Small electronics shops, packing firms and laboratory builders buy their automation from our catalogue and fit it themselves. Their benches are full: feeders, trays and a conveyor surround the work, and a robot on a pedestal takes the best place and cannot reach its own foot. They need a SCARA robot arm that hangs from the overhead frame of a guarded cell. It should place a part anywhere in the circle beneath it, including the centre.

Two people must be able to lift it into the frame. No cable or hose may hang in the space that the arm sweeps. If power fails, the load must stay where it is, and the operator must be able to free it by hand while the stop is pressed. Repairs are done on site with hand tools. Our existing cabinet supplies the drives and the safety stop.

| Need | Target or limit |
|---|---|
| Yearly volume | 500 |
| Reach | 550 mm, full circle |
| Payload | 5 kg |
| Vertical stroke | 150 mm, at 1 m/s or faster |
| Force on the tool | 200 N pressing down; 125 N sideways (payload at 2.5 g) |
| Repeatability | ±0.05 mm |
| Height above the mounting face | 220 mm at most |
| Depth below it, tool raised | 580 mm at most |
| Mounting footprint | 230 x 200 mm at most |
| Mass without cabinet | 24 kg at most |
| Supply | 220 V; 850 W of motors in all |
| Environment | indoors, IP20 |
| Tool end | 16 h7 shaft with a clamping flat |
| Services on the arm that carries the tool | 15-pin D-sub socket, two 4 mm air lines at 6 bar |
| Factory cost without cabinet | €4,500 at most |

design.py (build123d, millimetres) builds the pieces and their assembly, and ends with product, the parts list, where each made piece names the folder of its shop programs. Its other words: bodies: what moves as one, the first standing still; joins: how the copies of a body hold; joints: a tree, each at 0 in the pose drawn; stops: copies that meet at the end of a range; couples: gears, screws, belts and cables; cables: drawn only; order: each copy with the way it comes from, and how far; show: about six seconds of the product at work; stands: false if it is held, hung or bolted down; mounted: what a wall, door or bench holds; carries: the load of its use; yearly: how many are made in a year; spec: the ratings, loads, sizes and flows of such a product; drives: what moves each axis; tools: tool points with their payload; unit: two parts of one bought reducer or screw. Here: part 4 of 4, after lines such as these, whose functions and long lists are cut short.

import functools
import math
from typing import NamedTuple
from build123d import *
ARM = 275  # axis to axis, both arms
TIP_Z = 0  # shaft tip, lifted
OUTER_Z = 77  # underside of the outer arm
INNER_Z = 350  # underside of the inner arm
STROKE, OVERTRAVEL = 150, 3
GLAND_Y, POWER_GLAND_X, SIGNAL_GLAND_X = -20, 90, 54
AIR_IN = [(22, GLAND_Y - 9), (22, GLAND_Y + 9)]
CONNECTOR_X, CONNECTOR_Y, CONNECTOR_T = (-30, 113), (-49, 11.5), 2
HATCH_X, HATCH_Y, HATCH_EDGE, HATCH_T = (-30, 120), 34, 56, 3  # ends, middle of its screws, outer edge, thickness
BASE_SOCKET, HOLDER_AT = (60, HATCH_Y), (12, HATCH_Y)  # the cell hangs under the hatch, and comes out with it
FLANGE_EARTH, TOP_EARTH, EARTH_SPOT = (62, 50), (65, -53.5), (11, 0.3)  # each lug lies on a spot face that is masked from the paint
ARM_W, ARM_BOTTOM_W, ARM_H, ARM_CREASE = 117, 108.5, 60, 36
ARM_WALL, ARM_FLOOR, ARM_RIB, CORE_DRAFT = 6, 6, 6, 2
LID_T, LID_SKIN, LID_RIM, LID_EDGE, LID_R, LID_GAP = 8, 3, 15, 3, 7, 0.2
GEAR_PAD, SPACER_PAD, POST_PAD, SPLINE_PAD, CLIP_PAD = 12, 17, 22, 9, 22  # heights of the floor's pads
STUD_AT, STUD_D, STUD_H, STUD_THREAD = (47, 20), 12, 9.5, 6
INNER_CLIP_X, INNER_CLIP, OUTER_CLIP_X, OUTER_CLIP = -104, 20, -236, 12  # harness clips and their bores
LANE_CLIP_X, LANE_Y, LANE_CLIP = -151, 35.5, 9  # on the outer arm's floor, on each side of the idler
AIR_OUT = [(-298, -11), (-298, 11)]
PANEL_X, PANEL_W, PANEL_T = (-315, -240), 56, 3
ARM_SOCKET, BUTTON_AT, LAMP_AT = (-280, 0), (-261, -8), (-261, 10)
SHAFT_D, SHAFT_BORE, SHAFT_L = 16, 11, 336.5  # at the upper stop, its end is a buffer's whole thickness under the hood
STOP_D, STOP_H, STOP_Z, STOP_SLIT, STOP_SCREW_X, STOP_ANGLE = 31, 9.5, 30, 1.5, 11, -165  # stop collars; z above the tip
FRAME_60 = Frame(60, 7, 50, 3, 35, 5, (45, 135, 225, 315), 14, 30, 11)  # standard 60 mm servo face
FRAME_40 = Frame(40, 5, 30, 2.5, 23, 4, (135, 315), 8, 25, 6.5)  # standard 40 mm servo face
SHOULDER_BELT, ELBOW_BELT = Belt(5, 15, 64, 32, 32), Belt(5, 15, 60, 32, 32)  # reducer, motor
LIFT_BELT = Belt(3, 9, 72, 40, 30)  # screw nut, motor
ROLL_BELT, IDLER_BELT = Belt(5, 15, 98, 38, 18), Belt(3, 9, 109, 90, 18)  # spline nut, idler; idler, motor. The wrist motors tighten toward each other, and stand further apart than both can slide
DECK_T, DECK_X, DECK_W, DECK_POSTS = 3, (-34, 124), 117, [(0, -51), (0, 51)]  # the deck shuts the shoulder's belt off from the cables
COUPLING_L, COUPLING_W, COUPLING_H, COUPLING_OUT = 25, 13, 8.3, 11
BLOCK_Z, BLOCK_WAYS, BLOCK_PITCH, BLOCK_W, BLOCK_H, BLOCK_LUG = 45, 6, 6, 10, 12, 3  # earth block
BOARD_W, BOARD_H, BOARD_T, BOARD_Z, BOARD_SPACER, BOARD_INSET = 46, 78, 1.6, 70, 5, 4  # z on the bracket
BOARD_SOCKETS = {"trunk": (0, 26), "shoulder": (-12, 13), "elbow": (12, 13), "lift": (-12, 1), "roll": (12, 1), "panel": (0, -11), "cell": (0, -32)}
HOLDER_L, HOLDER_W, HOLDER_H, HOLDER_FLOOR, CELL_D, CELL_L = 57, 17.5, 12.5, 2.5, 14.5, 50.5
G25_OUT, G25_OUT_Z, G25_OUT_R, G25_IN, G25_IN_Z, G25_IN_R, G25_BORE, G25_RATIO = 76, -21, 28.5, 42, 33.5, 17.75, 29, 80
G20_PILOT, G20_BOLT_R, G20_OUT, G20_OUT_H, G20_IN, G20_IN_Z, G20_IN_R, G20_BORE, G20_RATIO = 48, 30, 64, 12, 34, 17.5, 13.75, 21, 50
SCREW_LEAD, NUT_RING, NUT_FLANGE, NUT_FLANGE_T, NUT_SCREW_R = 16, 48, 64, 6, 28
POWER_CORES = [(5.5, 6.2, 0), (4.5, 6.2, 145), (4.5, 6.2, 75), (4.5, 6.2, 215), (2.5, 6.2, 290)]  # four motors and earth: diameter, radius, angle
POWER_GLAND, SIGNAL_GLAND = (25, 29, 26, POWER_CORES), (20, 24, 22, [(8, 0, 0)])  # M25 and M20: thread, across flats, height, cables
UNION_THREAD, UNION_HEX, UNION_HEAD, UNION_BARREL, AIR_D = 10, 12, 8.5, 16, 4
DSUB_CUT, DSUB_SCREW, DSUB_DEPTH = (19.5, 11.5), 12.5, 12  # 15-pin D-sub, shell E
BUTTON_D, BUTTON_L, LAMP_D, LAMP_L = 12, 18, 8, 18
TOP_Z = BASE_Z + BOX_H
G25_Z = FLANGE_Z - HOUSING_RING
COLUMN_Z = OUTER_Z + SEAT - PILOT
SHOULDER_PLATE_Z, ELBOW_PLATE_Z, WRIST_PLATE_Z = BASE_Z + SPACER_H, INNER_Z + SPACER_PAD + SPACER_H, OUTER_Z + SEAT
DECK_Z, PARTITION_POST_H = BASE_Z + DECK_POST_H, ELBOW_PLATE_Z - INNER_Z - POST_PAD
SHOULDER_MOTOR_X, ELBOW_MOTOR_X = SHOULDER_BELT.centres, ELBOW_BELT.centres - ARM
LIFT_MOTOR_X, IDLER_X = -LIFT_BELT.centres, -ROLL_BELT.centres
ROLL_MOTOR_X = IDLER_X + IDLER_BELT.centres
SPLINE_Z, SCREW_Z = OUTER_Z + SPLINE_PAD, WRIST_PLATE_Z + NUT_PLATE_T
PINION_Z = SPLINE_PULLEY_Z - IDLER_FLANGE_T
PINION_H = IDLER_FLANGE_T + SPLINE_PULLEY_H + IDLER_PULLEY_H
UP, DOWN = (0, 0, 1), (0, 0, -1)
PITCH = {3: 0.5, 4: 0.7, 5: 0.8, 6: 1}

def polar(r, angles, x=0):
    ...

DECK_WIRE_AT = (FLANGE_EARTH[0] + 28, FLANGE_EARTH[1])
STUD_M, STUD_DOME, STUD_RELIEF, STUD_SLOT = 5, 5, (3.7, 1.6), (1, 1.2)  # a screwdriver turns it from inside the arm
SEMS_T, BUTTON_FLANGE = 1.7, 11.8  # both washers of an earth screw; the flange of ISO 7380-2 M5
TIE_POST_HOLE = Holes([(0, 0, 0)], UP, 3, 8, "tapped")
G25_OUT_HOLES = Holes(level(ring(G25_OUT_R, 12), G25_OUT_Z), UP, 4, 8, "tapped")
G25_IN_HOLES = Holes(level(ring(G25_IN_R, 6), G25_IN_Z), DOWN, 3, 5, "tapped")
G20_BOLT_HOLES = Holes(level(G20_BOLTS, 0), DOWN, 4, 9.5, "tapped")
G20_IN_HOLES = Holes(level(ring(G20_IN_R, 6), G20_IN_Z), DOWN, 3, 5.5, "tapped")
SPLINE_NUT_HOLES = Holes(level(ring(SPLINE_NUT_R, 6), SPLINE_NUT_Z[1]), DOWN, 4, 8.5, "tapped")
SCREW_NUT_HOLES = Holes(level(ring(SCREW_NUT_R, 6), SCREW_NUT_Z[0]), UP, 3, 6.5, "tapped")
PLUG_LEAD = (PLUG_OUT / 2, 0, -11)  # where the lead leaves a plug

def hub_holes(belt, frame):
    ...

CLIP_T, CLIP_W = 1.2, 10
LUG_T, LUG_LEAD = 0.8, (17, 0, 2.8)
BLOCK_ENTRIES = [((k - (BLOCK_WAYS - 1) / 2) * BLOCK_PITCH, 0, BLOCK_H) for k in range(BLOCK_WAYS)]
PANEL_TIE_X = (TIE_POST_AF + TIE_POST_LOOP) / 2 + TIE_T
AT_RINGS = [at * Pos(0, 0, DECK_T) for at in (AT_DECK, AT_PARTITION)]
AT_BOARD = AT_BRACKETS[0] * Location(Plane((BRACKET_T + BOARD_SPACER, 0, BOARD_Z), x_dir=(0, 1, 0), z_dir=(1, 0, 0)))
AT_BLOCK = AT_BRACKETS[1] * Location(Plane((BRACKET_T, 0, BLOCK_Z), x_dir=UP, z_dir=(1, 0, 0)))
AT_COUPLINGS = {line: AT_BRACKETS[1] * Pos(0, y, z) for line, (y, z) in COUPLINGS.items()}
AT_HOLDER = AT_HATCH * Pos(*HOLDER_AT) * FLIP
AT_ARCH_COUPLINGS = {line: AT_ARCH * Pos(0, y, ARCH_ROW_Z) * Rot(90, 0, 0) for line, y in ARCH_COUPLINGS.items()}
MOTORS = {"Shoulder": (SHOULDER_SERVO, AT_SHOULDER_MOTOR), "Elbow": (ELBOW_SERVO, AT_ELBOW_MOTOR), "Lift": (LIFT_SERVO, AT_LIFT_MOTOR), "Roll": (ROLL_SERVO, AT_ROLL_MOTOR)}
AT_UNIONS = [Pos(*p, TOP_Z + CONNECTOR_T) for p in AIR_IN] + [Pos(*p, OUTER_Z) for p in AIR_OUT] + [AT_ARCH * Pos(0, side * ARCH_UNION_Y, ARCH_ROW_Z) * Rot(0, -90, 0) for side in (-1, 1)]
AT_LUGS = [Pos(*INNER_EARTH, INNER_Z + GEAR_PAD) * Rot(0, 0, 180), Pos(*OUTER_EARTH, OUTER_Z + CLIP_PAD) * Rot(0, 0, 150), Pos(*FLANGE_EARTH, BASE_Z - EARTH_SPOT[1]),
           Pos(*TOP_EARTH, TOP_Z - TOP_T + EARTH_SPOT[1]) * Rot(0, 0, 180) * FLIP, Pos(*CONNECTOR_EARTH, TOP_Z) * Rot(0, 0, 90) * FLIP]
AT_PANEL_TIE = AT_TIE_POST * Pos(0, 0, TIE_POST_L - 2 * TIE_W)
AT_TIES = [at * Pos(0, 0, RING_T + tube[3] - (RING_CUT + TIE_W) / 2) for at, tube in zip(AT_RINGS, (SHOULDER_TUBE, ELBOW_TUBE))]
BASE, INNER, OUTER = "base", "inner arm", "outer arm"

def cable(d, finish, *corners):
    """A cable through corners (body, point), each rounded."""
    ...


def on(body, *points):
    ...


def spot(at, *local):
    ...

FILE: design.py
def plug_lead(motor, which, length):
    """The last two corners of a lead that runs straight into a motor's plug."""
    servo, at = MOTORS[motor]
    return [spot(at * servo.socket(which), PLUG_LEAD[0], 0, PLUG_LEAD[2] - out) for out in (length, 0)]


def lug_lead(k, length):
    return [spot(AT_LUGS[k], LUG_LEAD[0] + out, *LUG_LEAD[1:]) for out in (length, 0)]


def board_lead(socket, length):
    return [spot(AT_BOARD, *BOARD_SOCKETS[socket], BOARD_T + 6 + out) for out in (0, length)]


def block_lead(way, length):
    x, y, z = BLOCK_ENTRIES[way]
    return [spot(AT_BLOCK, x, y, z + out) for out in (0, length)]


def gland_lead(core, length):
    _, r, angle = POWER_CORES[core]
    (x, y), = polar(r, [angle])
    return [(POWER_GLAND_X + x, GLAND_Y + y, z) for z in (TOP_Z + POWER_GLAND[2], TOP_Z - length)]


def coupling_lead(line, length, at=AT_COUPLINGS, aside=0):
    """The first two corners of a line that leaves a coupling: toward the joints, or with a negative length toward the covers."""
    end = COUPLING_L - COUPLING_OUT if length > 0 else -COUPLING_OUT
    return [spot(at[line], end + out, aside, 0) for out in (0, length)]


# Each line's place, as radius and angle, in the shoulder's tube and in the elbow's
PLACES = {"elbow motor": [(7.3, 353)], "elbow encoder": [(7.3, 31)], "inner earth": [(7.3, 287)],
          "lift encoder": [(7.3, 257), (5.7, 288)], "panel": [(7.3, 316), (5.7, 249)], "air 1": [(7.3, 220), (5.7, 205)], "lift motor": [(2.5, 270), (5.7, 335)], "user": [(7.3, 180), (0, 0)],
          "roll motor": [(2.5, 90), (5.7, 25)], "air 2": [(7.3, 140), (5.7, 155)], "outer earth": [(7.3, 66), (5.7, 111)], "roll encoder": [(7.3, 102), (5.7, 72)]}
# The coupling of each electric line on the elbow bracket, and the line's height over its middle
BREAKS = {"lift motor": ("Lift", 0), "panel": ("Signal", 4.5), "lift encoder": ("Signal", 0.5), "roll encoder": ("Signal", -4), "user": ("User", 2), "roll motor": ("Roll", -2), "outer earth": ("Roll", 4)}


def place_of(line, joint):
    r, angle = PLACES[line][joint]
    return polar(r, [angle])[0]


def through_shoulder(line, rise, end=-155):
    """From rise over the tie, down the shoulder's tube and the neck, and along the inner arm through its clip."""
    x, y = place_of(line, 0)
    run = INNER_Z + GEAR_PAD + CLIP_T + INNER_CLIP / 2 - x
    return on(BASE, spot(AT_TIES[0], x, y, rise), spot(AT_RINGS[0], x, y, 0)) + on(INNER, (x, y, run), (end - x, y, run))


def arch_lead(line, length):
    """The first two corners of a line that leaves the elbow bracket: toward the shoulder, or with a negative length toward the elbow."""
    if line not in BREAKS:
        union = AT_UNIONS[-2 if line == "air 1" else -1]
        return [spot(union, 0, 0, (-UNION_BARREL if length > 0 else UNION_HEAD) - out) for out in (0, length)]
    coupling, height = BREAKS[line]
    return coupling_lead(coupling, length, AT_ARCH_COUPLINGS, height)


def to_arch(line, length, *corners):
    """Up through corners in front of the elbow motor, and over its top into the elbow bracket."""
    return on(INNER, *corners, *arch_lead(line, length)[::-1])


def through_elbow(line, length, rise):
    """From the elbow bracket to rise over the tie, and down the elbow's tube and the column."""
    x, y = place_of(line, 1)
    return on(INNER, *arch_lead(line, -length), spot(AT_TIES[1], x, y, rise), spot(AT_RINGS[1], x, y, 0)) + on(OUTER, (x - ARM, y, COLUMN_Z + 70))


def to_wrist(line, y, z):
    """From the column through the outer arm's clip, at y and z in it, down to the floor, and past the idler through a lane clip. The motor's line lies over the encoder's."""
    x, _ = place_of(line, 1)
    run, lane, floor = OUTER_Z + CLIP_PAD + CLIP_T + OUTER_CLIP / 2 + z, math.copysign(LANE_Y, y), OUTER_Z + ARM_FLOOR + CLIP_T + LANE_CLIP / 2 + math.copysign(2.2, z)
    return on(OUTER, (x - ARM + 4 + z, y, run), (OUTER_CLIP_X + 12, y, run), (IDLER_X - 20, lane, floor), (LANE_CLIP_X + 18, lane, floor))


def to_panel(x, y, below):
    """From the column down through the tie on the panel's post, at x and y in its loop."""
    return on(OUTER, *[spot(AT_PANEL_TIE, PANEL_TIE_X + x, y, z) for z in (14, -below)])


POWER, SIGNAL, AIR, EARTH = "orange rubber", "green rubber", "blue plastic", "yellow plastic"
# Rails, all from the controller's cabinet (220 V AC, 1.5 kW), which fuses each, and whose two-channel stop circuit cuts the four drives and their brake outputs:
#   drive 1, 220 V, 2.8 A rated and 8.4 A peak: shoulder motor, 4 x 0.75 mm2, on two poles of its coupling a phase       drive 2, 220 V, 1.5 A and 4.8 A: elbow motor, 4 x 0.5 mm2
#   drive 3, 220 V, 1.4 A and 4.2 A, and drive 4, 220 V, 1.1 A and 3.3 A, each with a brake output, 24 V, 0.3 A: lift and roll motors with their brakes, 6 x 0.3 mm2 each
#   5 V, 0.6 A, and four RS-485 pairs: the signal trunk to the battery board, and from its sockets one line to each absolute encoder
#   3.6 V, 0.2 mA, from the cell through a fuse, a resistor and a diode on the board: the encoders' turn counters, while the 5 V is off. A capacitor there carries them while the cell is changed
#   control 24 V, 0.7 A, taken ahead of the stop circuit, by the trunk, the board and the panel line: the status lamp, and the brake button. The button pulls a relay in the cabinet,
#     which feeds both brake coils from this rail, through diodes beside the drives' outputs: so the shaft can be freed by hand while the stop is pressed
#   protective earth: one core to the earth block, and from its spring clamps a wire each to the flange, the box, the connector plate and both arms, where a spring washer holds the lug on bare metal, under contact paste.
#     On the elbow bracket, the outer arm's wire takes the roll coupling's spare earth pole, which makes first and breaks last
#   screens: motor and encoder lines each have their own, from the plug's shell through a pole of each coupling, or the board's frame track, to the cabinet; the glands bond them to the unpainted, earthed connector plate
#   user lines: 15 cores of 0.5 A, and two air tubes at 6 bar
# Inside the robot a line is no jacketed cable: its fine-stranded ETFE cores lie loose and greased in a braided sleeve, so that each winds round the joint's axis instead of being twisted on its own
# Every line ends in the base in a plug that passes the tubes, a spring clamp or a push-in union, and the outer arm's nine part again under the motor hood
# The cabinet's cables are plugged to the couplings and the board with the connector plate held aside, and their slack is drawn back through the glands
cables = [
    cable(5.5, POWER, *on(BASE, *gland_lead(0, 23), (93, 38, 658), (72, 41, 644), *coupling_lead("Shoulder", -7)[::-1])),
    cable(4.5, POWER, *on(BASE, *gland_lead(1, 21), (78, 9, 663), *coupling_lead("Elbow", -7)[::-1])),
    cable(4.5, POWER, *on(BASE, *gland_lead(2, 17), (74, 30, 649), *coupling_lead("Lift", -5)[::-1])),
    cable(4.5, POWER, *on(BASE, *gland_lead(3, 18), (69, -3, 668), *coupling_lead("Roll", -13)[::-1])),
    cable(5.5, POWER, *on(BASE, *coupling_lead("Shoulder", 24), (8, 9, 622), (60, -36, 645), *plug_lead("Shoulder", 0, 5))),
    cable(4.5, POWER, *on(BASE, *coupling_lead("Elbow", 7), (-4, 22, 627)), *through_shoulder("elbow motor", 7), *on(INNER, (-161, -6, 399), *plug_lead("Elbow", 0, 11))),
    cable(4.5, POWER, *on(BASE, *coupling_lead("Lift", 11), (-7, -1, 641)), *through_shoulder("lift motor", 30), *to_arch("lift motor", 24, (-163, 2, 435))),
    cable(4.5, POWER, *through_elbow("lift motor", 13, 9), *to_wrist("lift motor", -2.4, 2.4), *on(OUTER, (-125, -42, 113), (-108, -32, 141), *plug_lead("Lift", 0, 11))),
    cable(4.5, POWER, *on(BASE, *coupling_lead("Roll", 17), (9, 3, 629)), *through_shoulder("roll motor", 17), *to_arch("roll motor", 41, (-158, 4, 391))),
    cable(4.5, POWER, *through_elbow("roll motor", 11, 9), *to_wrist("roll motor", 2.4, 2.4), *on(OUTER, (-122, 39, 115), (-115, 36, 134), *plug_lead("Roll", 0, 8))),
    cable(8, SIGNAL, *on(BASE, *[(SIGNAL_GLAND_X, GLAND_Y, TOP_Z + z) for z in (SIGNAL_GLAND[2], -28)], (22, -22, 652), *board_lead("trunk", 12)[::-1])),
    cable(4, SIGNAL, *on(BASE, *board_lead("shoulder", 20), (60, -53, 660), *plug_lead("Shoulder", 1, 16))),
    cable(4, SIGNAL, *on(BASE, *board_lead("elbow", 18), (16, 10, 607)), *through_shoulder("elbow encoder", 6), *on(INNER, (-162, 9, 402), *plug_lead("Elbow", 1, 25))),
    cable(4, SIGNAL, *on(BASE, *board_lead("lift", 10), (-2, -34, 615)), *through_shoulder("lift encoder", 7), *to_arch("lift encoder", 31, (-156, -6, 444))),
    cable(4, SIGNAL, *through_elbow("lift encoder", 8, 38), *to_wrist("lift encoder", -2.4, -2.4), *on(OUTER, (-127, -40, 95), (-108, -43, 137), (-67, -34, 158), *plug_lead("Lift", 1, 55))),
    cable(4, SIGNAL, *on(BASE, *board_lead("roll", 9), (9, 1, 639)), *through_shoulder("roll encoder", 27), *to_arch("roll encoder", 28, (-154, 8, 440))),
    cable(4, SIGNAL, *through_elbow("roll encoder", 8, 15), *to_wrist("roll encoder", 2.4, -2.4), *on(OUTER, (-121, 38, 90), (-110, 40, 139), *plug_lead("Roll", 1, 8))),
    cable(2.5, "grey rubber", *on(BASE, *board_lead("panel", 11), (1, -32, 609)), *through_shoulder("panel", 1), *to_arch("panel", 38, (-152, -15, 449))),
    cable(2.5, "grey rubber", *through_elbow("panel", 9, 40), *to_panel(1.4, -3.9, 7), *on(OUTER, *[(BUTTON_AT[0], BUTTON_AT[1] - 2, OUTER_Z - PANEL_T + BUTTON_L + z) for z in (5, 0)])),
    cable(2, "grey rubber", *on(OUTER, *[(LAMP_AT[0], y, OUTER_Z - PANEL_T + LAMP_L + z) for y, z in ((BUTTON_AT[1] + 2, 0), (BUTTON_AT[1] + 2, 7), (LAMP_AT[1], 7), (LAMP_AT[1], 0))])),
    cable(2, "red plastic", *on(BASE, *board_lead("cell", 11), (-22, -8, 575), (-26, 10, 560), (-26, 54, 560), *[spot(AT_HOLDER, 1.5 - HOLDER_L / 2, 0, HOLDER_H + out) for out in (6, 0)])),  # the holder's twin lead, slack enough to lay the hatch aside
    cable(4.5, "black rubber", *on(BASE, *[(*BASE_SOCKET, TOP_Z + HATCH_T - DSUB_DEPTH - out) for out in (0, 15)], (106, 42, 663), (106, 50, 605), (70, 55, 605), *coupling_lead("User", -14)[::-1])),  # likewise
    cable(4.5, "black rubber", *on(BASE, *coupling_lead("User", 15), (-12, 3, 624)), *through_shoulder("user", 2), *to_arch("user", 43, (-152, 1, 429))),
    cable(4.5, "black rubber", *through_elbow("user", 9, 23), *to_panel(2.1, 0, 6), *on(OUTER, *[(*ARM_SOCKET, OUTER_Z - PANEL_T + DSUB_DEPTH + z) for z in (10, 0)])),
    cable(AIR_D, AIR, *on(BASE, *[(*AIR_IN[0], TOP_Z + CONNECTOR_T - UNION_BARREL - out) for out in (0, 7)], (46, -46, 644), (44, -50, 573), (11, -52, 568), (15, -24, 598), (6, -13, 606)), *through_shoulder("air 1", 10),
          *to_arch("air 1", 22, (-151, -20, 421))),
    cable(AIR_D, AIR, *through_elbow("air 1", 7, 46), *to_panel(-2.3, -2.3, 6), *on(OUTER, (-293, -10, 102), *[(*AIR_OUT[0], OUTER_Z + UNION_HEAD + z) for z in (6, 0)])),
    cable(AIR_D, AIR, *on(BASE, *[(*AIR_IN[1], TOP_Z + CONNECTOR_T - UNION_BARREL - out) for out in (0, 7)], (43, -2, 650), (46, -18, 581), (22, -38, 580), (6, -22, 636), (2, 3, 637)), *through_shoulder("air 2", 28),
          *to_arch("air 2", 20, (-149, 13, 426))),
    cable(AIR_D, AIR, *through_elbow("air 2", 10, 26), *to_panel(-2.3, 2.3, 7), *on(OUTER, (-290, 9, 105), *[(*AIR_OUT[1], OUTER_Z + UNION_HEAD + z) for z in (4, 0)])),
    cable(2.5, EARTH, *on(BASE, *gland_lead(4, 9), (88, -25, 673), (25, 9, 620), *block_lead(3, 14)[::-1])),
    cable(2.5, EARTH, *on(BASE, *block_lead(0, 13), (17, 19, 577), (33, 0, 570), (42, 13, 571), (52, 30, 573), (*DECK_WIRE_AT, DECK_Z + 14), *lug_lead(2, DECK_WIRE_AT[0] - FLANGE_EARTH[0] - LUG_LEAD[0]))),
    cable(2.5, EARTH, *on(BASE, *block_lead(2, 11), (18, -9, 627), (31, -47, 671), *lug_lead(3, 8))),
    cable(2.5, EARTH, *on(BASE, *block_lead(1, 10), (4, 42, 564), (-16, 44, 564), (-12, 22, 660), *lug_lead(4, 8))),  # slack enough to hold the connector plate aside
    cable(2.5, EARTH, *on(BASE, *block_lead(4, 7), (10, 22, 610), (6, 1, 605)), *through_shoulder("inner earth", 4, end=-120), *on(INNER, *lug_lead(0, 13))),
    cable(2.5, EARTH, *on(BASE, *block_lead(5, 6), (6, 25, 608)), *through_shoulder("outer earth", 1), *to_arch("outer earth", 39, (-158, 26, 446))),
    cable(2.5, EARTH, *through_elbow("outer earth", 11, 17), *to_panel(1.4, 3.9, 5), *on(OUTER, (-272, 3, 101), (-256, -11, 100), *lug_lead(1, 10))),
]

# ================================================================ the product
def copies(name, first, last=None):
    """Copies 1 to first, or first to last."""
    return [f"{name}-{k}" for k in (range(first, last + 1) if last else range(1, first + 1))]


def one(*names):
    return [name if name[-1].isdigit() else name + "-1" for name in names]


def put(names, way=None, travel=30):
    return {"put": one(names) if isinstance(names, str) and names[0] != "@" else [names] if isinstance(names, str) else names, **({"from": list(way), "travel": travel} if way else {})}


def wound(name):
    return {"put": one(name), "in_place": "wound"}


def group(name, *steps):
    return {"group": name, "steps": list(steps)}


def made(name, material, finish, **more):
    return {name: {"folder": name.lower().replace(" ", "_"), "material": material, "finish": finish, **more}}


def unit(bought, *parts):
    """The parts of one bought unit: name, material, finish, grams, and its patterns of tapped holes."""
    return {name: {"bought": bought, "material": material, "finish": finish, "grams": grams, **({"threads": [t for h in holes for t in h.threads()]} if holes else {})} for name, material, finish, grams, *holes in parts}


def threaded(name, bought, material, finish, grams, male, d, pitch, length):
    return {name: {"bought": bought, "material": material, "finish": finish, "grams": grams, "threads": [{"male": male, "d": d, "pitch": pitch, "from": [0, 0, 0], "to": [0, 0, -length]}]}}


def servo_unit(name, bought, *grams):
    parts = [("motor", "aluminium and electrical steel", "black paint"), ("rotor", "steel and magnets", "bright steel"), ("encoder", "PBT", "dark grey plastic"), ("brake", "steel", "zinc steel")]
    return unit(bought, *[(f"{name} {part}", material, finish, g) for (part, material, finish), g in zip(parts, grams)])


def belt_unit(name, belt):
    length = belt.teeth * belt.pitch
    return {name: {"bought": f"timing belt {belt.pitch}GT, {belt.width} wide, endless, {length} long, {belt.teeth} teeth", "material": "rubber", "finish": "black rubber", "grams": round(length * belt.width * belt.pitch * 0.00075, 1), "flexible": True}}


def motor_steps(name, plate, screws, pulley_name, set_screws, belt):
    """A motor is screwed to its plate on the bench, and takes its pulley and its plugs. Its endless belt is hung between the pulley's flanges, and goes in with it."""
    parts = one(*[f"{name} {part}" for part in ("motor", "rotor", "encoder", "brake")[:4 if MOTORS[name][0].brake else 3]])
    plugs, plug_way = [f"{kind} plug-{list(MOTORS).index(name) + 1}" for kind in ("Motor", "Encoder")], {"Elbow": PLUS_X, "Roll": PLUS_Y}.get(name, MINUS_Y)
    return group(name.lower() + " drive", put(plate), put(parts, UP, 40), put(screws, UP, 130), put(pulley_name, DOWN, 40), *[put(screw, way, 12) for screw, way in zip(set_screws, (PLUS_X, MINUS_Y))],
                 put(plugs, plug_way, 10), wound(belt))


def hinge(name, carrier, body, x, z, span=None):
    return {"name": name, "type": "hinge", "on": carrier, "moves": body, "at": [x, 0, z], "axis": list(UP), **({"range": [-span, span]} if span else {})}


PLUS_X, MINUS_X, PLUS_Y, MINUS_Y = (1, 0, 0), (-1, 0, 0), (0, 1, 0), (0, -1, 0)
WHITE, ALU, CAST, SHEET, STEEL, MILD, FREE = "#f4f4f2 paint", "aluminium 6061-T6", "aluminium A356", "aluminium 5052-H32", "steel DC01", "mild steel S235", "free-cutting steel 11SMnPb30"
SCREWS = {  # all in metal take medium threadlocker; the lid screws get 4.5 N m, and the lids' edge screws 0.5, which the arms' rims bear
    "Shoulder gear screw": "ISO4762 M4x35", "Input pulley screw": "ISO4762 M3x20", "Big plate screw": "ISO7380 M5x40", "Bracket screw": "ISO7380 M4x6", "Big motor screw": "ISO4762 M5x12", "Ring screw": "ISO4762 M3x8",
    "Board screw": "ISO7380 M3x10", "Holder screw": "ISO10642 M3x6", "Foot screw": "ISO7380 M4x10", "Connector screw": "ISO4762 M4x8", "Hatch screw": "ISO10642 M3x8", "Block screw": "ISO4762 M3x6",
    "Zero plate screw": "ISO10642 M3x6", "Tie post screw": "ISO7380 M3x8", "Clip screw": "ISO7380 M4x8", "Neck screw": "ISO4762 M4x20", "Arm bolt": "ISO4762 M6x55", "Elbow gear screw": "ISO4762 M4x16",
    "Edge screw": "ISO10642 M3x8", "Hood screw": "ISO7380 M4x10", "Collar screw": "ISO4762 M3x25", "Column screw": "ISO4762 M3x12", "Nut bearing screw": "ISO4762 M4x14", "Spline pulley screw": "ISO4762 M4x12",
    "Screw pulley screw": "ISO4762 M3x16", "Nut plate screw": "ISO4762 M4x20", "Small plate screw": "ISO7380 M4x12", "Idler plate screw": "ISO7380 M4x12", "Small motor screw": "ISO4762 M4x10", "Axle screw": "ISO7380 M5x8",
    "Cover screw": "ISO4762 M3x12", "Panel screw": "ISO7380 M3x8", "Stop screw": "ISO4762 M4x12", "Set screw": "ISO4026 M4x5", "Lid screw": "ISO10642 M5x16", "Elbow bracket screw": "ISO7380 M4x10",
}
SCREW_FINISH = dict.fromkeys(("Edge screw", "Lid screw", "Hood screw", "Foot screw", "Zero plate screw"), WHITE) | dict.fromkeys(("Column screw", "Cover screw", "Connector screw"), "zinc steel")
STOP_WAYS = [spot(Rot(0, 0, STOP_ANGLE), *way) for way in (MINUS_Y, PLUS_Y)]  # to the heads of the collars' screws
BASE_PLUGS, ARCH_PLUGS = copies("Motor coupling", 4) + one("User coupling-1"), copies("Motor coupling", 5, 6) + one("User coupling-2", "Signal coupling")

product = {
    "name": "Ceiling-mounted SCARA robot, 550 mm, 5 kg",
    "yearly": 500,
    "pieces": {
        **made("Mounting flange", ALU, WHITE), **made("Base wall", SHEET, WHITE), **made("Base top", SHEET, WHITE), **made("Connector plate", STEEL, "zinc steel"), **made("Battery hatch", SHEET, WHITE),
        **made("Shoulder housing", ALU, WHITE), **made("Zero plate", SHEET, WHITE), **made("Base bracket", STEEL, "zinc steel"), **made("Battery board", "FR4", "green plastic"),
        **made("Deck", STEEL, "zinc steel"), **made("Deck post", ALU, "aluminium"), **made("Partition post", ALU, "aluminium"),
        **made("Shoulder pulley", ALU, "aluminium"), **made("Shoulder ring", "acetal (POM)", "black plastic"), **made("Shoulder tube", "stainless steel 304", "stainless steel"), **made("Big motor plate", MILD, "zinc steel"),
        **made("Neck", ALU, WHITE), **made("Inner arm", CAST, WHITE), **made("Inner lid", ALU, WHITE), **made("Inner end lid", ALU, WHITE), **made("Motor hood", "ABS", "#f4f4f2 plastic"),
        **made("Zero stud", FREE, "blackened steel", threads=[{"male": True, "d": STUD_M, "pitch": PITCH[STUD_M], "from": [0, 0, STUD_RELIEF[1]], "to": [0, 0, STUD_THREAD]}]),
        **made("Elbow pulley", ALU, "aluminium"), **made("Partition plate", STEEL, "zinc steel"), **made("Elbow ring", "acetal (POM)", "black plastic"), **made("Elbow tube", "stainless steel 304", "stainless steel"),
        **made("Elbow collar", ALU, WHITE), **made("Column", ALU, WHITE), **made("Outer arm", CAST, WHITE), **made("Outer lid", ALU, WHITE), **made("Outer end lid", ALU, WHITE), **made("Tall hood", "ABS", "#f4f4f2 plastic"),
        **made("User panel", STEEL, WHITE), **made("Nut cover", ALU, "aluminium"), **made("Screw nut plate", ALU, "aluminium"), **made("Small motor plate", MILD, "zinc steel"),
        **made("Screw pulley", ALU, "aluminium"), **made("Spline pulley", ALU, "aluminium"), **made("Idler plate", MILD, "zinc steel"), **made("Idler axle", "steel C45", "blackened steel"),
        **made("Idler pinion", "steel C45", "blackened steel"), **made("Pinion flange", FREE, "blackened steel"), **made("Idler pulley", ALU, "aluminium"), **made("Bearing sleeve", FREE, "blackened steel"),
        **made("Stop collar", FREE, "nickel"), **made("Buffer", "rubber NBR", "#a0a0a0 plastic"), **made("Shoulder bush", "acetal (POM)", "black plastic"), **made("Elbow bush", "acetal (POM)", "black plastic"),
        **made("Pulley flange", ALU, "aluminium"), **made("Elbow bracket", STEEL, "zinc steel"),
        **unit("strain wave reducer, size 25 with hollow shaft and 110 flange, 80 to 1, 63 N m, 258 N m tilting", ("Shoulder circular spline", "alloy steel", "grey steel", 1150), ("Shoulder flexspline", "alloy steel", "bright steel", 520, G25_OUT_HOLES),
               ("Shoulder wave generator", "alloy steel", "bright steel", 270, G25_IN_HOLES)),
        **unit("strain wave reducer, size 20 with hollow shaft and 92 flange, 50 to 1, 25 N m, 187 N m tilting", ("Elbow circular spline", "alloy steel", "grey steel", 360, G20_BOLT_HOLES), ("Elbow flexspline", "alloy steel", "#e8e8e8 paint", 620),
               ("Elbow wave generator", "alloy steel", "bright steel", 180, G20_IN_HOLES)),
        **unit(f"ball screw spline 16 x 16, hollow, cut to {SHAFT_L}, with two circlip grooves and rotary screw nut", ("Tool shaft", "hardened shaft steel", "bright steel", 270), ("Screw nut", "bearing steel", "bright steel", 230, SCREW_NUT_HOLES),
               ("Screw nut bearing", "bearing steel", "grey steel", 210)),
        **unit("rotary ball spline nut 16, in its flanged bearing", ("Spline nut", "bearing steel", "bright steel", 260, SPLINE_NUT_HOLES), ("Spline nut bearing", "bearing steel", "grey steel", 160)),
        **servo_unit("Shoulder", "AC servo motor 400 W, 220 V, 60 mm, 1.27 N m, 6000 rpm, absolute encoder", 880, 290, 80),
        **servo_unit("Elbow", "AC servo motor 200 W, 220 V, 60 mm, 0.64 N m, 6000 rpm, absolute encoder", 600, 190, 80),
        **servo_unit("Lift", "AC servo motor 150 W, 220 V, 40 mm, 0.48 N m, 6000 rpm, absolute encoder, 24 V spring brake 0.48 N m", 400, 120, 40, 220),
        **servo_unit("Roll", "AC servo motor 100 W, 220 V, 40 mm, 0.32 N m, 6000 rpm, absolute encoder, 24 V spring brake 0.32 N m", 320, 90, 40, 220),
        **unit("timing pulley 5GT, 32 teeth, 15 mm belt, stepped bore 14 and 11, keyway", ("Big motor pulley", "aluminium", "aluminium", 95, *hub_holes(SHOULDER_BELT, FRAME_60))),
        **unit("timing pulley 3GT, 30 teeth, 9 mm belt, bore 8, 18 hub", ("Lift motor pulley", "aluminium", "aluminium", 22, *hub_holes(LIFT_BELT, FRAME_40))),
        **unit("timing pulley 3GT, 18 teeth, 9 mm belt, bore 8, 18 hub", ("Roll motor pulley", "aluminium", "aluminium", 9, *hub_holes(IDLER_BELT, FRAME_40))),
        **belt_unit("Shoulder belt", SHOULDER_BELT), **belt_unit("Elbow belt", ELBOW_BELT), **belt_unit("Lift belt", LIFT_BELT), **belt_unit("Roll belt", ROLL_BELT), **belt_unit("Idler belt", IDLER_BELT),
        "Idler inner ring": {"bought": "BEARING 698"}, "Idler outer ring": {"bought": "BEARING 698"}, "O-ring": {"bought": "ORING 68x1.5"},
        **unit("keyed right-angle servo power plug, 6 poles and screen, 250 V, 10 A peak", ("Motor plug", "PBT", "black plastic", 4)),
        **unit("keyed right-angle encoder plug, round, 6 poles and screen, 30 V, 1 A", ("Encoder plug", "PBT", "grey plastic", 4)),
        **unit("snap-in panel plug and socket, 2.5 mm pitch, 8 poles, coded and latching, 250 V, 5 A", ("Motor coupling", "PA66", "black plastic", 2.5)),
        **unit("snap-in panel plug and socket, 1.25 mm pitch, 16 poles, keyed and latching, 50 V, 1 A", ("User coupling", "PA66", "white plastic", 2.5)),
        **unit("snap-in panel plug and socket, 1.25 mm pitch, 20 poles, keyed and latching, 50 V, 1 A", ("Signal coupling", "PA66", "grey plastic", 2.5)),
        **unit(f"earth terminal block, {BLOCK_WAYS} spring clamps for 2.5 mm2, its foot bonded to the panel", ("Earth block", "brass and PA66", "green plastic", 16)),
        **threaded("Power gland", "nickel-plated brass EMC cable gland M25, with multiple sealing insert", "brass", "nickel", 73, True, POWER_GLAND[0], 1.5, 8), **threaded("Power gland nut", "gland locknut M25", "brass", "nickel", 6.6, False, POWER_GLAND[0], 1.5, 3.5),
        **threaded("Signal gland", "nickel-plated brass EMC cable gland M20", "brass", "nickel", 47, True, SIGNAL_GLAND[0], 1.5, 8), **threaded("Signal gland nut", "gland locknut M20", "brass", "nickel", 3.6, False, SIGNAL_GLAND[0], 1.5, 3),
        **threaded("Air union", "push-in bulkhead union for 4 mm tube, M10 x 1, 10 bar", "brass", "dark grey steel", 9, True, UNION_THREAD, 1, UNION_BARREL - 2), **threaded("Union nut", "panel nut M10 x 1", "brass", "dark grey steel", 1.6, False, UNION_THREAD, 1, 4),
        **threaded("Brake button", "push button 12 mm, momentary, 24 V, 2 A", "stainless steel", "stainless steel", 8, True, BUTTON_D, 0.75, 13), **threaded("Button nut", "panel nut M12 x 0.75", "brass", "nickel", 1.2, False, BUTTON_D, 0.75, 2.5),
        **threaded("Status lamp", "LED indicator lamp 8 mm, 24 V, 20 mA", "brass", "amber plastic", 4, True, LAMP_D, 0.75, 13), **threaded("Lamp nut", "panel nut M8 x 0.75", "brass", "nickel", 1, False, LAMP_D, 0.75, 4),
        **threaded("Elbow zero screw", "slotted pan head screw ISO 1580 M5x6", "steel", WHITE, 2.3, True, 5, PITCH[5], 6),
        **threaded("Deck screw", "flanged button head screw ISO 7380-2 M5x45", "steel", "zinc steel", 7.8, True, 5, PITCH[5], 45),
        **threaded("Partition screw", "flanged button head screw ISO 7380-2 M5x35", "steel", "zinc steel", 6.3, True, 5, PITCH[5], 35),
        **threaded("Earth screw", "cap screw M4x10 with captive spring and plain washers", "steel", "zinc steel", 2.2, True, 4, PITCH[4], 10 - SEMS_T),
        **threaded("Top earth screw", "cap screw M4x8 with captive spring and plain washers", "steel", "zinc steel", 2, True, 4, PITCH[4], 8 - SEMS_T),
        **threaded("Plate earth screw", "cap screw M4x6 with captive spring and plain washers", "steel", "zinc steel", 1.8, True, 4, PITCH[4], 6 - SEMS_T),
        **unit("D-sub socket, 15 poles, shell E", ("User socket", "steel and PBT", "nickel", 8)), **threaded("Jack post", "D-sub jack post, 4-40 UNC inside, M3 x 5 stud", "brass", "nickel", 0.9, True, 3, PITCH[3], 5),
        **unit("holder for one AA cell, with leads", ("Cell holder", "PP", "black plastic", 5)), **unit("lithium cell ER14505, 3.6 V, 2.4 Ah, not rechargeable", ("Cell", "steel", "purple plastic", 18)),
        **unit("nylon cable tie 3.6 x 140", ("Shoulder tie", "PA6", "white plastic", 0.6)), **unit("nylon cable tie 3.6 x 100", ("Elbow tie", "PA6", "white plastic", 0.5)),
        **unit("nylon cable tie 3.6 x 80", ("Panel tie", "PA6", "white plastic", 0.4)), **unit("hexagon standoff M3 x 50, female-female, 5.5 across flats, brass", ("Tie post", "brass", "nickel", 10.4, TIE_POST_HOLE)),
        **unit("nylon harness clip for 20 mm, M4", ("Inner clip", "PA6", "black plastic", 1.3)), **unit("nylon harness clip for 12 mm, M4", ("Outer clip", "PA6", "black plastic", 0.9)),
        **unit("nylon harness clip for 9 mm, M4", ("Lane clip", "PA6", "black plastic", 0.7)), **unit("tinned crimp ring terminal M4, 1.5 mm2, earth", ("Earth lug", "copper", "tin", 1)),
        **unit("rubber grommet for an 8 mm hole in 3 mm sheet, bore 4", ("Deck grommet", "rubber", "black rubber", 0.4)),
        **unit("ground dowel sleeve 9 x 6.6 x 8", ("Dowel sleeve", "steel", "bright steel", 1.8)), **unit("ground dowel sleeve 8 x 4.5 x 8", ("Nut plate sleeve", "steel", "bright steel", 2.1)),
        "Housing pin": {"bought": "ISO2338 4x10"}, "Column pin": {"bought": "ISO2338 3x8"},
        **unit("shaft circlip DIN 471 16 x 1, groove 15.2 x 1.1", ("Circlip", "spring steel", "blackened spring steel", 0.8)),
        **unit("aluminium spacer 10 x 5.3 x 25", ("Spacer", "aluminium", "aluminium", 3.8)), **unit("aluminium spacer 6 x 3.2 x 5", ("Board spacer", "aluminium", "aluminium", 0.3)),
        **{name: {"bought": size, **({"finish": SCREW_FINISH[name]} if name in SCREW_FINISH else {})} for name, size in SCREWS.items()},
    },
    "bodies": {
        BASE: one("Mounting flange"),
        INNER: one("Shoulder flexspline", "O-ring-1", "Neck", "Dowel sleeve-1", "Shoulder bush", "Inner arm", "Inner lid", "Motor hood", "Zero stud", "Partition plate", "Elbow ring", "Elbow tube", "Elbow tie", "Elbow circular spline", "Big motor plate-2", "Elbow motor", "Elbow encoder",
                   "Elbow belt", "Inner clip", "Clip screw-1", "Earth lug-1", "Earth screw-1", "Elbow zero screw-1", "Motor plug-2", "Encoder plug-2") + copies("Inner end lid", 2) + copies("Neck screw", 12) + copies("Arm bolt", 6) + copies("Elbow gear screw", 12)
        + copies("Spacer", 5, 8) + copies("Partition post", 2) + copies("Big plate screw", 5, 8) + copies("Partition screw", 2) + copies("Big motor screw", 5, 8) + copies("Ring screw", 3, 4) + copies("Edge screw", 8) + copies("Lid screw", 18) + copies("Hood screw", 4)
        + one("Elbow bracket") + copies("Elbow bracket screw", 2) + ARCH_PLUGS + copies("Air union", 5, 6) + copies("Union nut", 5, 6),
        OUTER: one("Elbow flexspline", "O-ring-2", "Elbow collar", "Elbow bush", "Elbow zero screw-2", "Column", "Column pin", "Dowel sleeve-2", "Outer arm", "Outer lid", "Outer end lid", "Tall hood", "User panel", "Nut cover", "Screw nut plate", "Screw nut bearing", "Spline nut bearing", "Idler plate", "Idler axle",
                   "Bearing sleeve", "Axle screw", "Lift motor", "Lift brake", "Lift encoder", "Roll motor", "Roll brake", "Roll encoder", "Lift belt", "Roll belt", "Idler belt", "User socket-2", "Brake button", "Button nut", "Status lamp", "Lamp nut",
                   "Outer clip", "Earth lug-2", "Earth screw-2", "Tie post", "Tie post screw", "Panel tie") + copies("Lane clip", 2) + copies("Clip screw", 2, 4) + copies("Small motor plate", 2) + copies("Idler inner ring", 2)
        + copies("Motor plug", 3, 4) + copies("Encoder plug", 3, 4) + copies("Air union", 3, 4) + copies("Union nut", 3, 4) + copies("Nut plate sleeve", 2) + copies("Lid screw", 19, 24)
        + copies("Jack post", 3, 4) + copies("Arm bolt", 7, 10) + copies("Edge screw", 9, 16) + copies("Hood screw", 5, 8) + copies("Collar screw", 12) + copies("Column screw", 12) + copies("Nut bearing screw", 12)
        + copies("Nut plate screw", 4) + copies("Small plate screw", 4) + copies("Idler plate screw", 2) + copies("Small motor screw", 4) + copies("Cover screw", 3) + copies("Panel screw", 4),
        "spline nut": one("Spline nut", "Spline pulley") + copies("Spline pulley screw", 6),
        "shaft": one("Tool shaft") + copies("Stop collar", 2) + copies("Stop screw", 2) + copies("Buffer", 2) + copies("Circlip", 2),
        "shoulder input": one("Shoulder wave generator", "Shoulder pulley", "Pulley flange-1") + copies("Input pulley screw", 6),
        "shoulder rotor": one("Shoulder rotor", "Big motor pulley-1", "Set screw-1"),
        "elbow input": one("Elbow wave generator", "Elbow pulley", "Pulley flange-2") + copies("Input pulley screw", 7, 12),
        "elbow rotor": one("Elbow rotor", "Big motor pulley-2", "Set screw-2"),
        "screw nut": one("Screw nut", "Screw pulley") + copies("Screw pulley screw", 6),
        "lift rotor": one("Lift rotor", "Lift motor pulley") + copies("Set screw", 3, 4),
        "idler": one("Idler pinion", "Pinion flange", "Idler pulley") + copies("Idler outer ring", 2),
        "roll rotor": one("Roll rotor", "Roll motor pulley") + copies("Set screw", 5, 6),
    },
    "joins": [
        ["Base wall-1", "Base wall-2", "weld"], *[[wall, "Base top-1", "weld"] for wall in copies("Base wall", 2)],
        ["Shoulder tube-1", "Shoulder ring-1", "press"], ["Elbow tube-1", "Elbow ring-1", "press"], ["Shoulder tie-1", "Shoulder ring-1", "tie"], ["Elbow tie-1", "Elbow ring-1", "tie"], ["Cell-1", "Cell holder-1", "snap"],
        ["Shoulder bush-1", "Neck-1", "press"], ["Elbow bush-1", "Elbow collar-1", "press"], ["Dowel sleeve-1", "Neck-1", "press"], ["Dowel sleeve-2", "Column-1", "press"],
        ["Idler axle-1", "Idler plate-1", "press"], ["Idler pulley-1", "Idler pinion-1", "press"], ["Idler outer ring-1", "Idler pinion-1", "press"], ["Idler outer ring-2", "Idler pulley-1", "press"],
        ["Pinion flange-1", "Idler pinion-1", "glue"], ["Pulley flange-1", "Shoulder pulley-1", "glue"], ["Pulley flange-2", "Elbow pulley-1", "glue"],  # with retaining compound, since a press would close the seat inside
        *[[f"Stop collar-{k}", "Tool shaft-1", "clamp"] for k in (1, 2)], *[[f"Buffer-{k}", f"Stop collar-{k}", "glue"] for k in (1, 2)],
        *[[f"Circlip-{k}", "Tool shaft-1", "snap"] for k in (1, 2)], *[[sleeve, "Screw nut plate-1", "press"] for sleeve in copies("Nut plate sleeve", 2)],
        ["Housing pin-1", "Shoulder housing-1", "press"], ["Column pin-1", "Column-1", "press"], ["Panel tie-1", "Tie post-1", "tie"], ["Deck grommet-1", "Deck-1", "snap"],
        *[[coupling, "Base bracket-2", "snap"] for coupling in BASE_PLUGS], *[[coupling, "Elbow bracket-1", "snap"] for coupling in ARCH_PLUGS],
        *[[f"{part.capitalize()} plug-{k}", f"{motor} {part}-1", "press"] for k, motor in enumerate(MOTORS, 1) for part in ("motor", "encoder")],  # pushed in and held by a latch
    ],
    "joints": [
        hinge("shoulder", BASE, INNER, 0, G25_Z - 10, 225), hinge("elbow", INNER, OUTER, -ARM, INNER_Z - 15, 225), hinge("roll", OUTER, "spline nut", 0, SPLINE_Z, 720),
        {"name": "lift", "type": "slide", "on": "spline nut", "moves": "shaft", "at": [0, 0, SPLINE_Z], "axis": list(UP), "range": [-STROKE - OVERTRAVEL, OVERTRAVEL]},  # buffer to buffer; the controller works from 0 to -150
        hinge("shoulder input", BASE, "shoulder input", 0, G25_Z + 25), hinge("shoulder rotor", BASE, "shoulder rotor", SHOULDER_MOTOR_X, SHOULDER_PLATE_Z + 10),
        hinge("elbow input", INNER, "elbow input", -ARM, INNER_Z + 2), hinge("elbow rotor", INNER, "elbow rotor", ELBOW_MOTOR_X, ELBOW_PLATE_Z + 10),
        hinge("screw nut", OUTER, "screw nut", 0, SCREW_Z + 5), hinge("lift rotor", OUTER, "lift rotor", LIFT_MOTOR_X, SCREW_Z),
        hinge("idler", OUTER, "idler", IDLER_X, PINION_Z + PINION_H / 2), hinge("roll rotor", OUTER, "roll rotor", ROLL_MOTOR_X, SCREW_Z),
    ],
    "stops": [{"joint": "lift", "at": OVERTRAVEL, "between": ["Buffer-1", "Nut cover-1"]}, {"joint": "lift", "at": -STROKE - OVERTRAVEL, "between": ["Buffer-2", "Screw nut-1"]}],
    "couples": [
        {"follows": "shoulder input", "drive": "shoulder", "ratio": -G25_RATIO, "between": ["Shoulder wave generator-1", "Shoulder flexspline-1"], "unit": True},
        {"follows": "shoulder rotor", "drive": "shoulder input", "between": ["Big motor pulley-1", "Shoulder pulley-1"], "belt": "Shoulder belt-1"},
        {"follows": "elbow input", "drive": "elbow", "ratio": -G20_RATIO, "between": ["Elbow wave generator-1", "Elbow flexspline-1"], "unit": True},
        {"follows": "elbow rotor", "drive": "elbow input", "between": ["Big motor pulley-2", "Elbow pulley-1"], "belt": "Elbow belt-1"},
        {"follows": "screw nut", "drive": "lift", "ratio": -360 / SCREW_LEAD, "between": ["Screw nut-1", "Tool shaft-1"], "unit": True},  # the nut also turns once with each turn of the roll, to keep the height
        {"follows": "lift rotor", "drive": "screw nut", "between": ["Lift motor pulley-1", "Screw pulley-1"], "belt": "Lift belt-1"},
        {"follows": "idler", "drive": "roll", "between": ["Idler pinion-1", "Spline pulley-1"], "belt": "Roll belt-1"},
        {"follows": "roll rotor", "drive": "idler", "between": ["Roll motor pulley-1", "Idler pulley-1"], "belt": "Idler belt-1"},
    ],
    # Peaks and top speeds are each axis's own. For arm and load together, the controller slows a move that would pass a peak torque or a reducer's tilting moment
    "drives": [
        {"joint": "shoulder", "by": ["Shoulder motor-1", "Shoulder rotor-1"], "rated": 63, "peak": 137, "speed": 375, "brake": False},  # the reducer's ratings; the motor gives 69 N m through it
        {"joint": "elbow", "by": ["Elbow motor-1", "Elbow rotor-1"], "rated": 22, "peak": 56, "speed": 600, "brake": False},  # 0.64 N m x 50 x 0.69; the peak is the reducer's
        {"joint": "lift", "by": ["Lift motor-1", "Lift rotor-1"], "rated": 200, "peak": 600, "speed": 1100, "brake": True, "with": "roll"},  # 0.48 N m x 40 / 30 on a lead of 16, x 0.8; the brake holds 4.8 times shaft and payload
        {"joint": "roll", "by": ["Roll motor-1", "Roll rotor-1"], "rated": 3, "peak": 9, "speed": 2600, "brake": True},  # 0.32 N m x 90 / 18 x 38 / 18 x 0.9
    ],
    "tools": [{"on": "Tool shaft-1", "at": [0, 0, TIP_Z], "payload_kg": 5}],
    "cables": cables,
    # Each endless belt goes in with its flanged wheel, slack, over the open end of the other, and is then tensioned by the slots
    # The outer arm's harness is made up with that arm, and its tail is drawn up through the column as the arm is hung. The inner arm's is drawn up through the neck. Only then are they tied, clipped and covered
    # To change the shoulder's or the elbow's belt, the lines are unplugged above that joint, ring and tube are lifted out of their bush, and the deck or the partition comes off; no press fit is undone
    "order": [
        put("Mounting flange"),
        group("shoulder gear", put("Shoulder housing"), put("Housing pin", UP, 10), put(one("Shoulder circular spline", "Shoulder flexspline", "Shoulder wave generator"), DOWN, 70), put("Zero plate", PLUS_X, 10), put(copies("Zero plate screw", 2), PLUS_X, 12)),
        put("@shoulder gear", DOWN, 40), put(copies("Shoulder gear screw", 12), DOWN, 55),
        group("shoulder wheel", put("Shoulder pulley"), put("Pulley flange-1", DOWN, 10)), put("@shoulder wheel", UP), put(copies("Input pulley screw", 6), UP), put(copies("Spacer", 4) + copies("Deck post", 2), UP),
        motor_steps("Shoulder", "Big motor plate-1", copies("Big motor screw", 4), "Big motor pulley-1", ["Set screw-1"], "Shoulder belt"),
        put("@shoulder drive", UP, 50), put(copies("Big plate screw", 4), UP, 140), put("Earth lug-3", UP), put("Earth screw-3", UP),
        {"put": one("Deck"), "path": [[0, 0, 2 * DECK_T], [-SHOULDER_MOTOR_X, 0, 0], [0, 0, 100]]},  # it slides in under the motor's plugs
        put(copies("Deck screw", 2), UP, 60), put("Deck grommet", UP, 10),
        group("neck", put("Neck"), put("Dowel sleeve-1", DOWN, 10), put("Shoulder bush", UP, 15), put("O-ring-1", UP, 10)), put("@neck", DOWN, 20), put(copies("Neck screw", 12), DOWN, 80),
        group("shoulder liner", put("Shoulder ring"), put("Shoulder tube", DOWN, 15)), put("@shoulder liner", UP, 100), put(copies("Ring screw", 2), UP, 50),
        group("coupling bracket", put("Base bracket-2"), put("Earth block", MINUS_X, 20), put(copies("Block screw", 2), MINUS_X, 20)),
        group("board bracket", put("Base bracket-1"), put(copies("Board spacer", 4), PLUS_X, 10), put("Battery board", PLUS_X, 20), put(copies("Board screw", 4), PLUS_X, 20)),
        put("@coupling bracket", UP, 100), put("@board bracket", UP, 125), put(copies("Bracket screw", 4), UP, 125),
        group("elbow gear", put("Elbow collar"), put("Elbow bush", DOWN, 25), put("O-ring-2", UP, 10), put(one("Elbow circular spline", "Elbow flexspline", "Elbow wave generator"), UP, 20), put(copies("Collar screw", 12), UP, 55), put("Elbow zero screw-2", MINUS_Y, 12)),
        motor_steps("Elbow", "Big motor plate-2", copies("Big motor screw", 5, 8), "Big motor pulley-2", ["Set screw-2"], "Elbow belt"),
        group("elbow liner", put("Elbow ring"), put("Elbow tube", DOWN, 15)), group("elbow wheel", put("Elbow pulley"), put("Pulley flange-2", DOWN, 10)),
        group("inner arm", put("Inner arm"), put("Zero stud", DOWN, 12), put("Elbow zero screw-1", MINUS_Y, 15), put("@elbow gear", DOWN), put(copies("Elbow gear screw", 12), UP, 75),
              put("@elbow wheel", UP, 50), put(copies("Input pulley screw", 7, 12), UP, 50), put(copies("Spacer", 5, 8) + copies("Partition post", 2), UP, 50), put("@elbow drive", UP, 50),
              put(copies("Big plate screw", 5, 8), UP, 120), put("Partition plate", UP, 100), put(copies("Partition screw", 2), UP, 60), put("@elbow liner", UP, 170), put(copies("Ring screw", 3, 4), UP)),
        put("@inner arm", DOWN), put(copies("Arm bolt", 6), DOWN, 70),
        group("column", put("Column"), put("Dowel sleeve-2", DOWN, 10), put("Column pin", UP, 12)), put("@column", DOWN, 20), put(copies("Column screw", 12), DOWN, 20),
        group("pinion", put("Idler pinion"), put("Pinion flange", DOWN, 10), put("Idler pulley", UP, 20), put(one("Idler inner ring-1", "Idler outer ring-1"), DOWN, 10), put("Bearing sleeve", UP, 35),
              put(one("Idler inner ring-2", "Idler outer ring-2"), UP, 10), wound("Roll belt")),
        group("idler post", put("Idler plate"), put("Idler axle", UP, 12)),
        group("nut plate", put("Screw nut plate"), put(copies("Nut plate sleeve", 2), DOWN, 10)),
        group("quill", put(one("Tool shaft", "Screw nut", "Screw nut bearing")), put("@nut plate", DOWN, 145), put(copies("Nut bearing screw", 7, 12), UP, 210), put("Screw pulley", DOWN, 135), put(copies("Screw pulley screw", 6), DOWN, 140),
              put("Buffer-2", UP), put("Stop collar-2", UP), put("Circlip-2", UP, 10), put("Stop screw-2", STOP_WAYS[1], 25)),
        motor_steps("Lift", "Small motor plate-1", copies("Small motor screw", 2), "Lift motor pulley", copies("Set screw", 3, 4), "Lift belt"),
        motor_steps("Roll", "Small motor plate-2", copies("Small motor screw", 3, 4), "Roll motor pulley", copies("Set screw", 5, 6), "Idler belt"),
        group("user panel", put("User panel"), put(copies("Air union", 3, 4), UP, 25), put(copies("Union nut", 3, 4), DOWN, 20), put(one("User socket-2", "Brake button", "Status lamp"), DOWN, 25), put(copies("Jack post", 3, 4), DOWN, 12),
              put(one("Button nut", "Lamp nut"), UP, 20), put("Tie post", UP, 20), put("Tie post screw", DOWN, 15), wound("Panel tie")),
        group("outer arm", put("Outer arm"), put("@user panel", DOWN, 60), put(copies("Panel screw", 4), DOWN, 25),
              put(one("Outer clip", "Earth lug-2") + copies("Lane clip", 2), UP, 60), put(copies("Clip screw", 2, 4) + one("Earth screw-2"), UP, 65),
              put(one("Spline nut", "Spline nut bearing"), UP, 85), put(copies("Nut bearing screw", 6), UP, 65), put("Spline pulley", UP, 50), put(copies("Spline pulley screw", 6), UP, 50),
              put("@idler post", UP, 55), put(copies("Idler plate screw", 2), UP, 60), put("@pinion", UP, 50), put("Axle screw", UP, 20),
              put("@roll drive", UP, 40), put("@lift drive", UP, 140), put("@quill", UP, 260), put(copies("Nut plate screw", 4), UP, 225), put(copies("Small plate screw", 4), UP, 220),
              put("Outer lid", UP, 215), put("Outer end lid", UP, 15), put(copies("Lid screw", 19, 24), UP, 20), put(copies("Edge screw", 9, 12), MINUS_Y, 12), put(copies("Edge screw", 13, 16), PLUS_Y, 12),
              put("Nut cover", DOWN, 85), put(copies("Cover screw", 3), DOWN, 85), put("Buffer-1", DOWN, 55), put("Stop collar-1", DOWN, 50), put("Circlip-1", DOWN, 35), put("Stop screw-1", STOP_WAYS[0], 25),
              put("Tall hood", UP, 210), put(copies("Hood screw", 5, 8), UP, 220)),
        put("@outer arm", DOWN, 20), put(copies("Arm bolt", 7, 10), DOWN, 70),
        wound("Elbow tie"), put(one("Inner clip", "Earth lug-1"), UP, 55), put(one("Clip screw-1", "Earth screw-1"), UP, 55), wound("Shoulder tie"),
        put("Inner lid", UP, 80), *[{"put": [half], "path": [[0, 0, LID_T + 4], [0, side * ARM_W, 0]]} for half, side in zip(copies("Inner end lid", 2), (1, -1))],
        put(copies("Lid screw", 18), UP, 20), put(copies("Edge screw", 4), MINUS_Y, 12), put(copies("Edge screw", 5, 8), PLUS_Y, 12),
        group("arch", put("Elbow bracket"), put(copies("Air union", 5, 6), MINUS_X, 20), put(copies("Union nut", 5, 6), PLUS_X, 20)), put("@arch", UP, 65), put(copies("Elbow bracket screw", 2), UP, 95),
        put(ARCH_PLUGS, MINUS_X, 20), put("Motor hood", UP, 90), put(copies("Hood screw", 4), UP, 100),
        group("base box", put("Base wall-1"), put("Base wall-2", PLUS_Y), put("Base top", UP, 10), put("Earth lug-4", DOWN, 170), put("Top earth screw", DOWN, 175)), put("@base box", UP, 160), put(copies("Foot screw", 6), UP, 20),
        *[{"put": row, "path": [[COUPLING_L - COUPLING_OUT + 2, 0, 0], [0, 0, 70]]} for row in (BASE_PLUGS[:1], BASE_PLUGS[1:3], BASE_PLUGS[3:])],
        group("connectors", put("Connector plate"), put(one("Power gland", "Signal gland") + copies("Air union", 2), UP, 25), put(one("Power gland nut", "Signal gland nut") + copies("Union nut", 2), DOWN, 20),
              put("Earth lug-5", DOWN, 20), put("Plate earth screw", DOWN, 25)),
        put("@connectors", UP, 25), put(copies("Connector screw", 4), UP, 35),
        group("hatch", put("Battery hatch"), put("User socket-1", UP, 20), put(copies("Jack post", 2), UP, 12), put("Cell holder", DOWN, 20), put(copies("Holder screw", 2), DOWN, 20), put("Cell", DOWN, 25)),
        put("@hatch", UP, 40), put(copies("Hatch screw", 4), UP, 15),
    ],
    "show": [
        {"move": {"lift": -120}, "seconds": 0.5}, {"move": {"lift": 0}, "seconds": 0.4},
        {"move": {"shoulder": 75, "elbow": 150, "roll": -225}, "seconds": 1.1}, {"move": {"lift": -STROKE}, "seconds": 0.5}, {"move": {"lift": 0}, "seconds": 0.4},
        {"move": {"shoulder": -160, "elbow": -120, "roll": 500}, "seconds": 1.6}, {"move": {"lift": -STROKE}, "seconds": 0.5}, {"move": {"lift": 0}, "seconds": 0.4},
        {"move": {"shoulder": 0, "elbow": 0, "roll": 0}, "seconds": 1.1},
    ],
    "stands": False,
    "mounted": ["Mounting flange-1"],
    "carries": [{"on": ["Tool shaft-1"], "newtons": 50}],
    "spec": {
        "grams": 19500,
        "volts": 220, "watts": 850, "ip": 20,  # the four motors together; it works inside a guarded cell, since the arms shear past each other
        "loads": [{"on": "Tool shaft-1", "newtons": 200, "way": list(UP), "at": [0, 0, TIP_Z]}, {"on": "Tool shaft-1", "newtons": 125, "way": list(PLUS_Y), "at": [0, 0, TIP_Z]}],  # pressing down; the payload at 2.5 g
    },
}
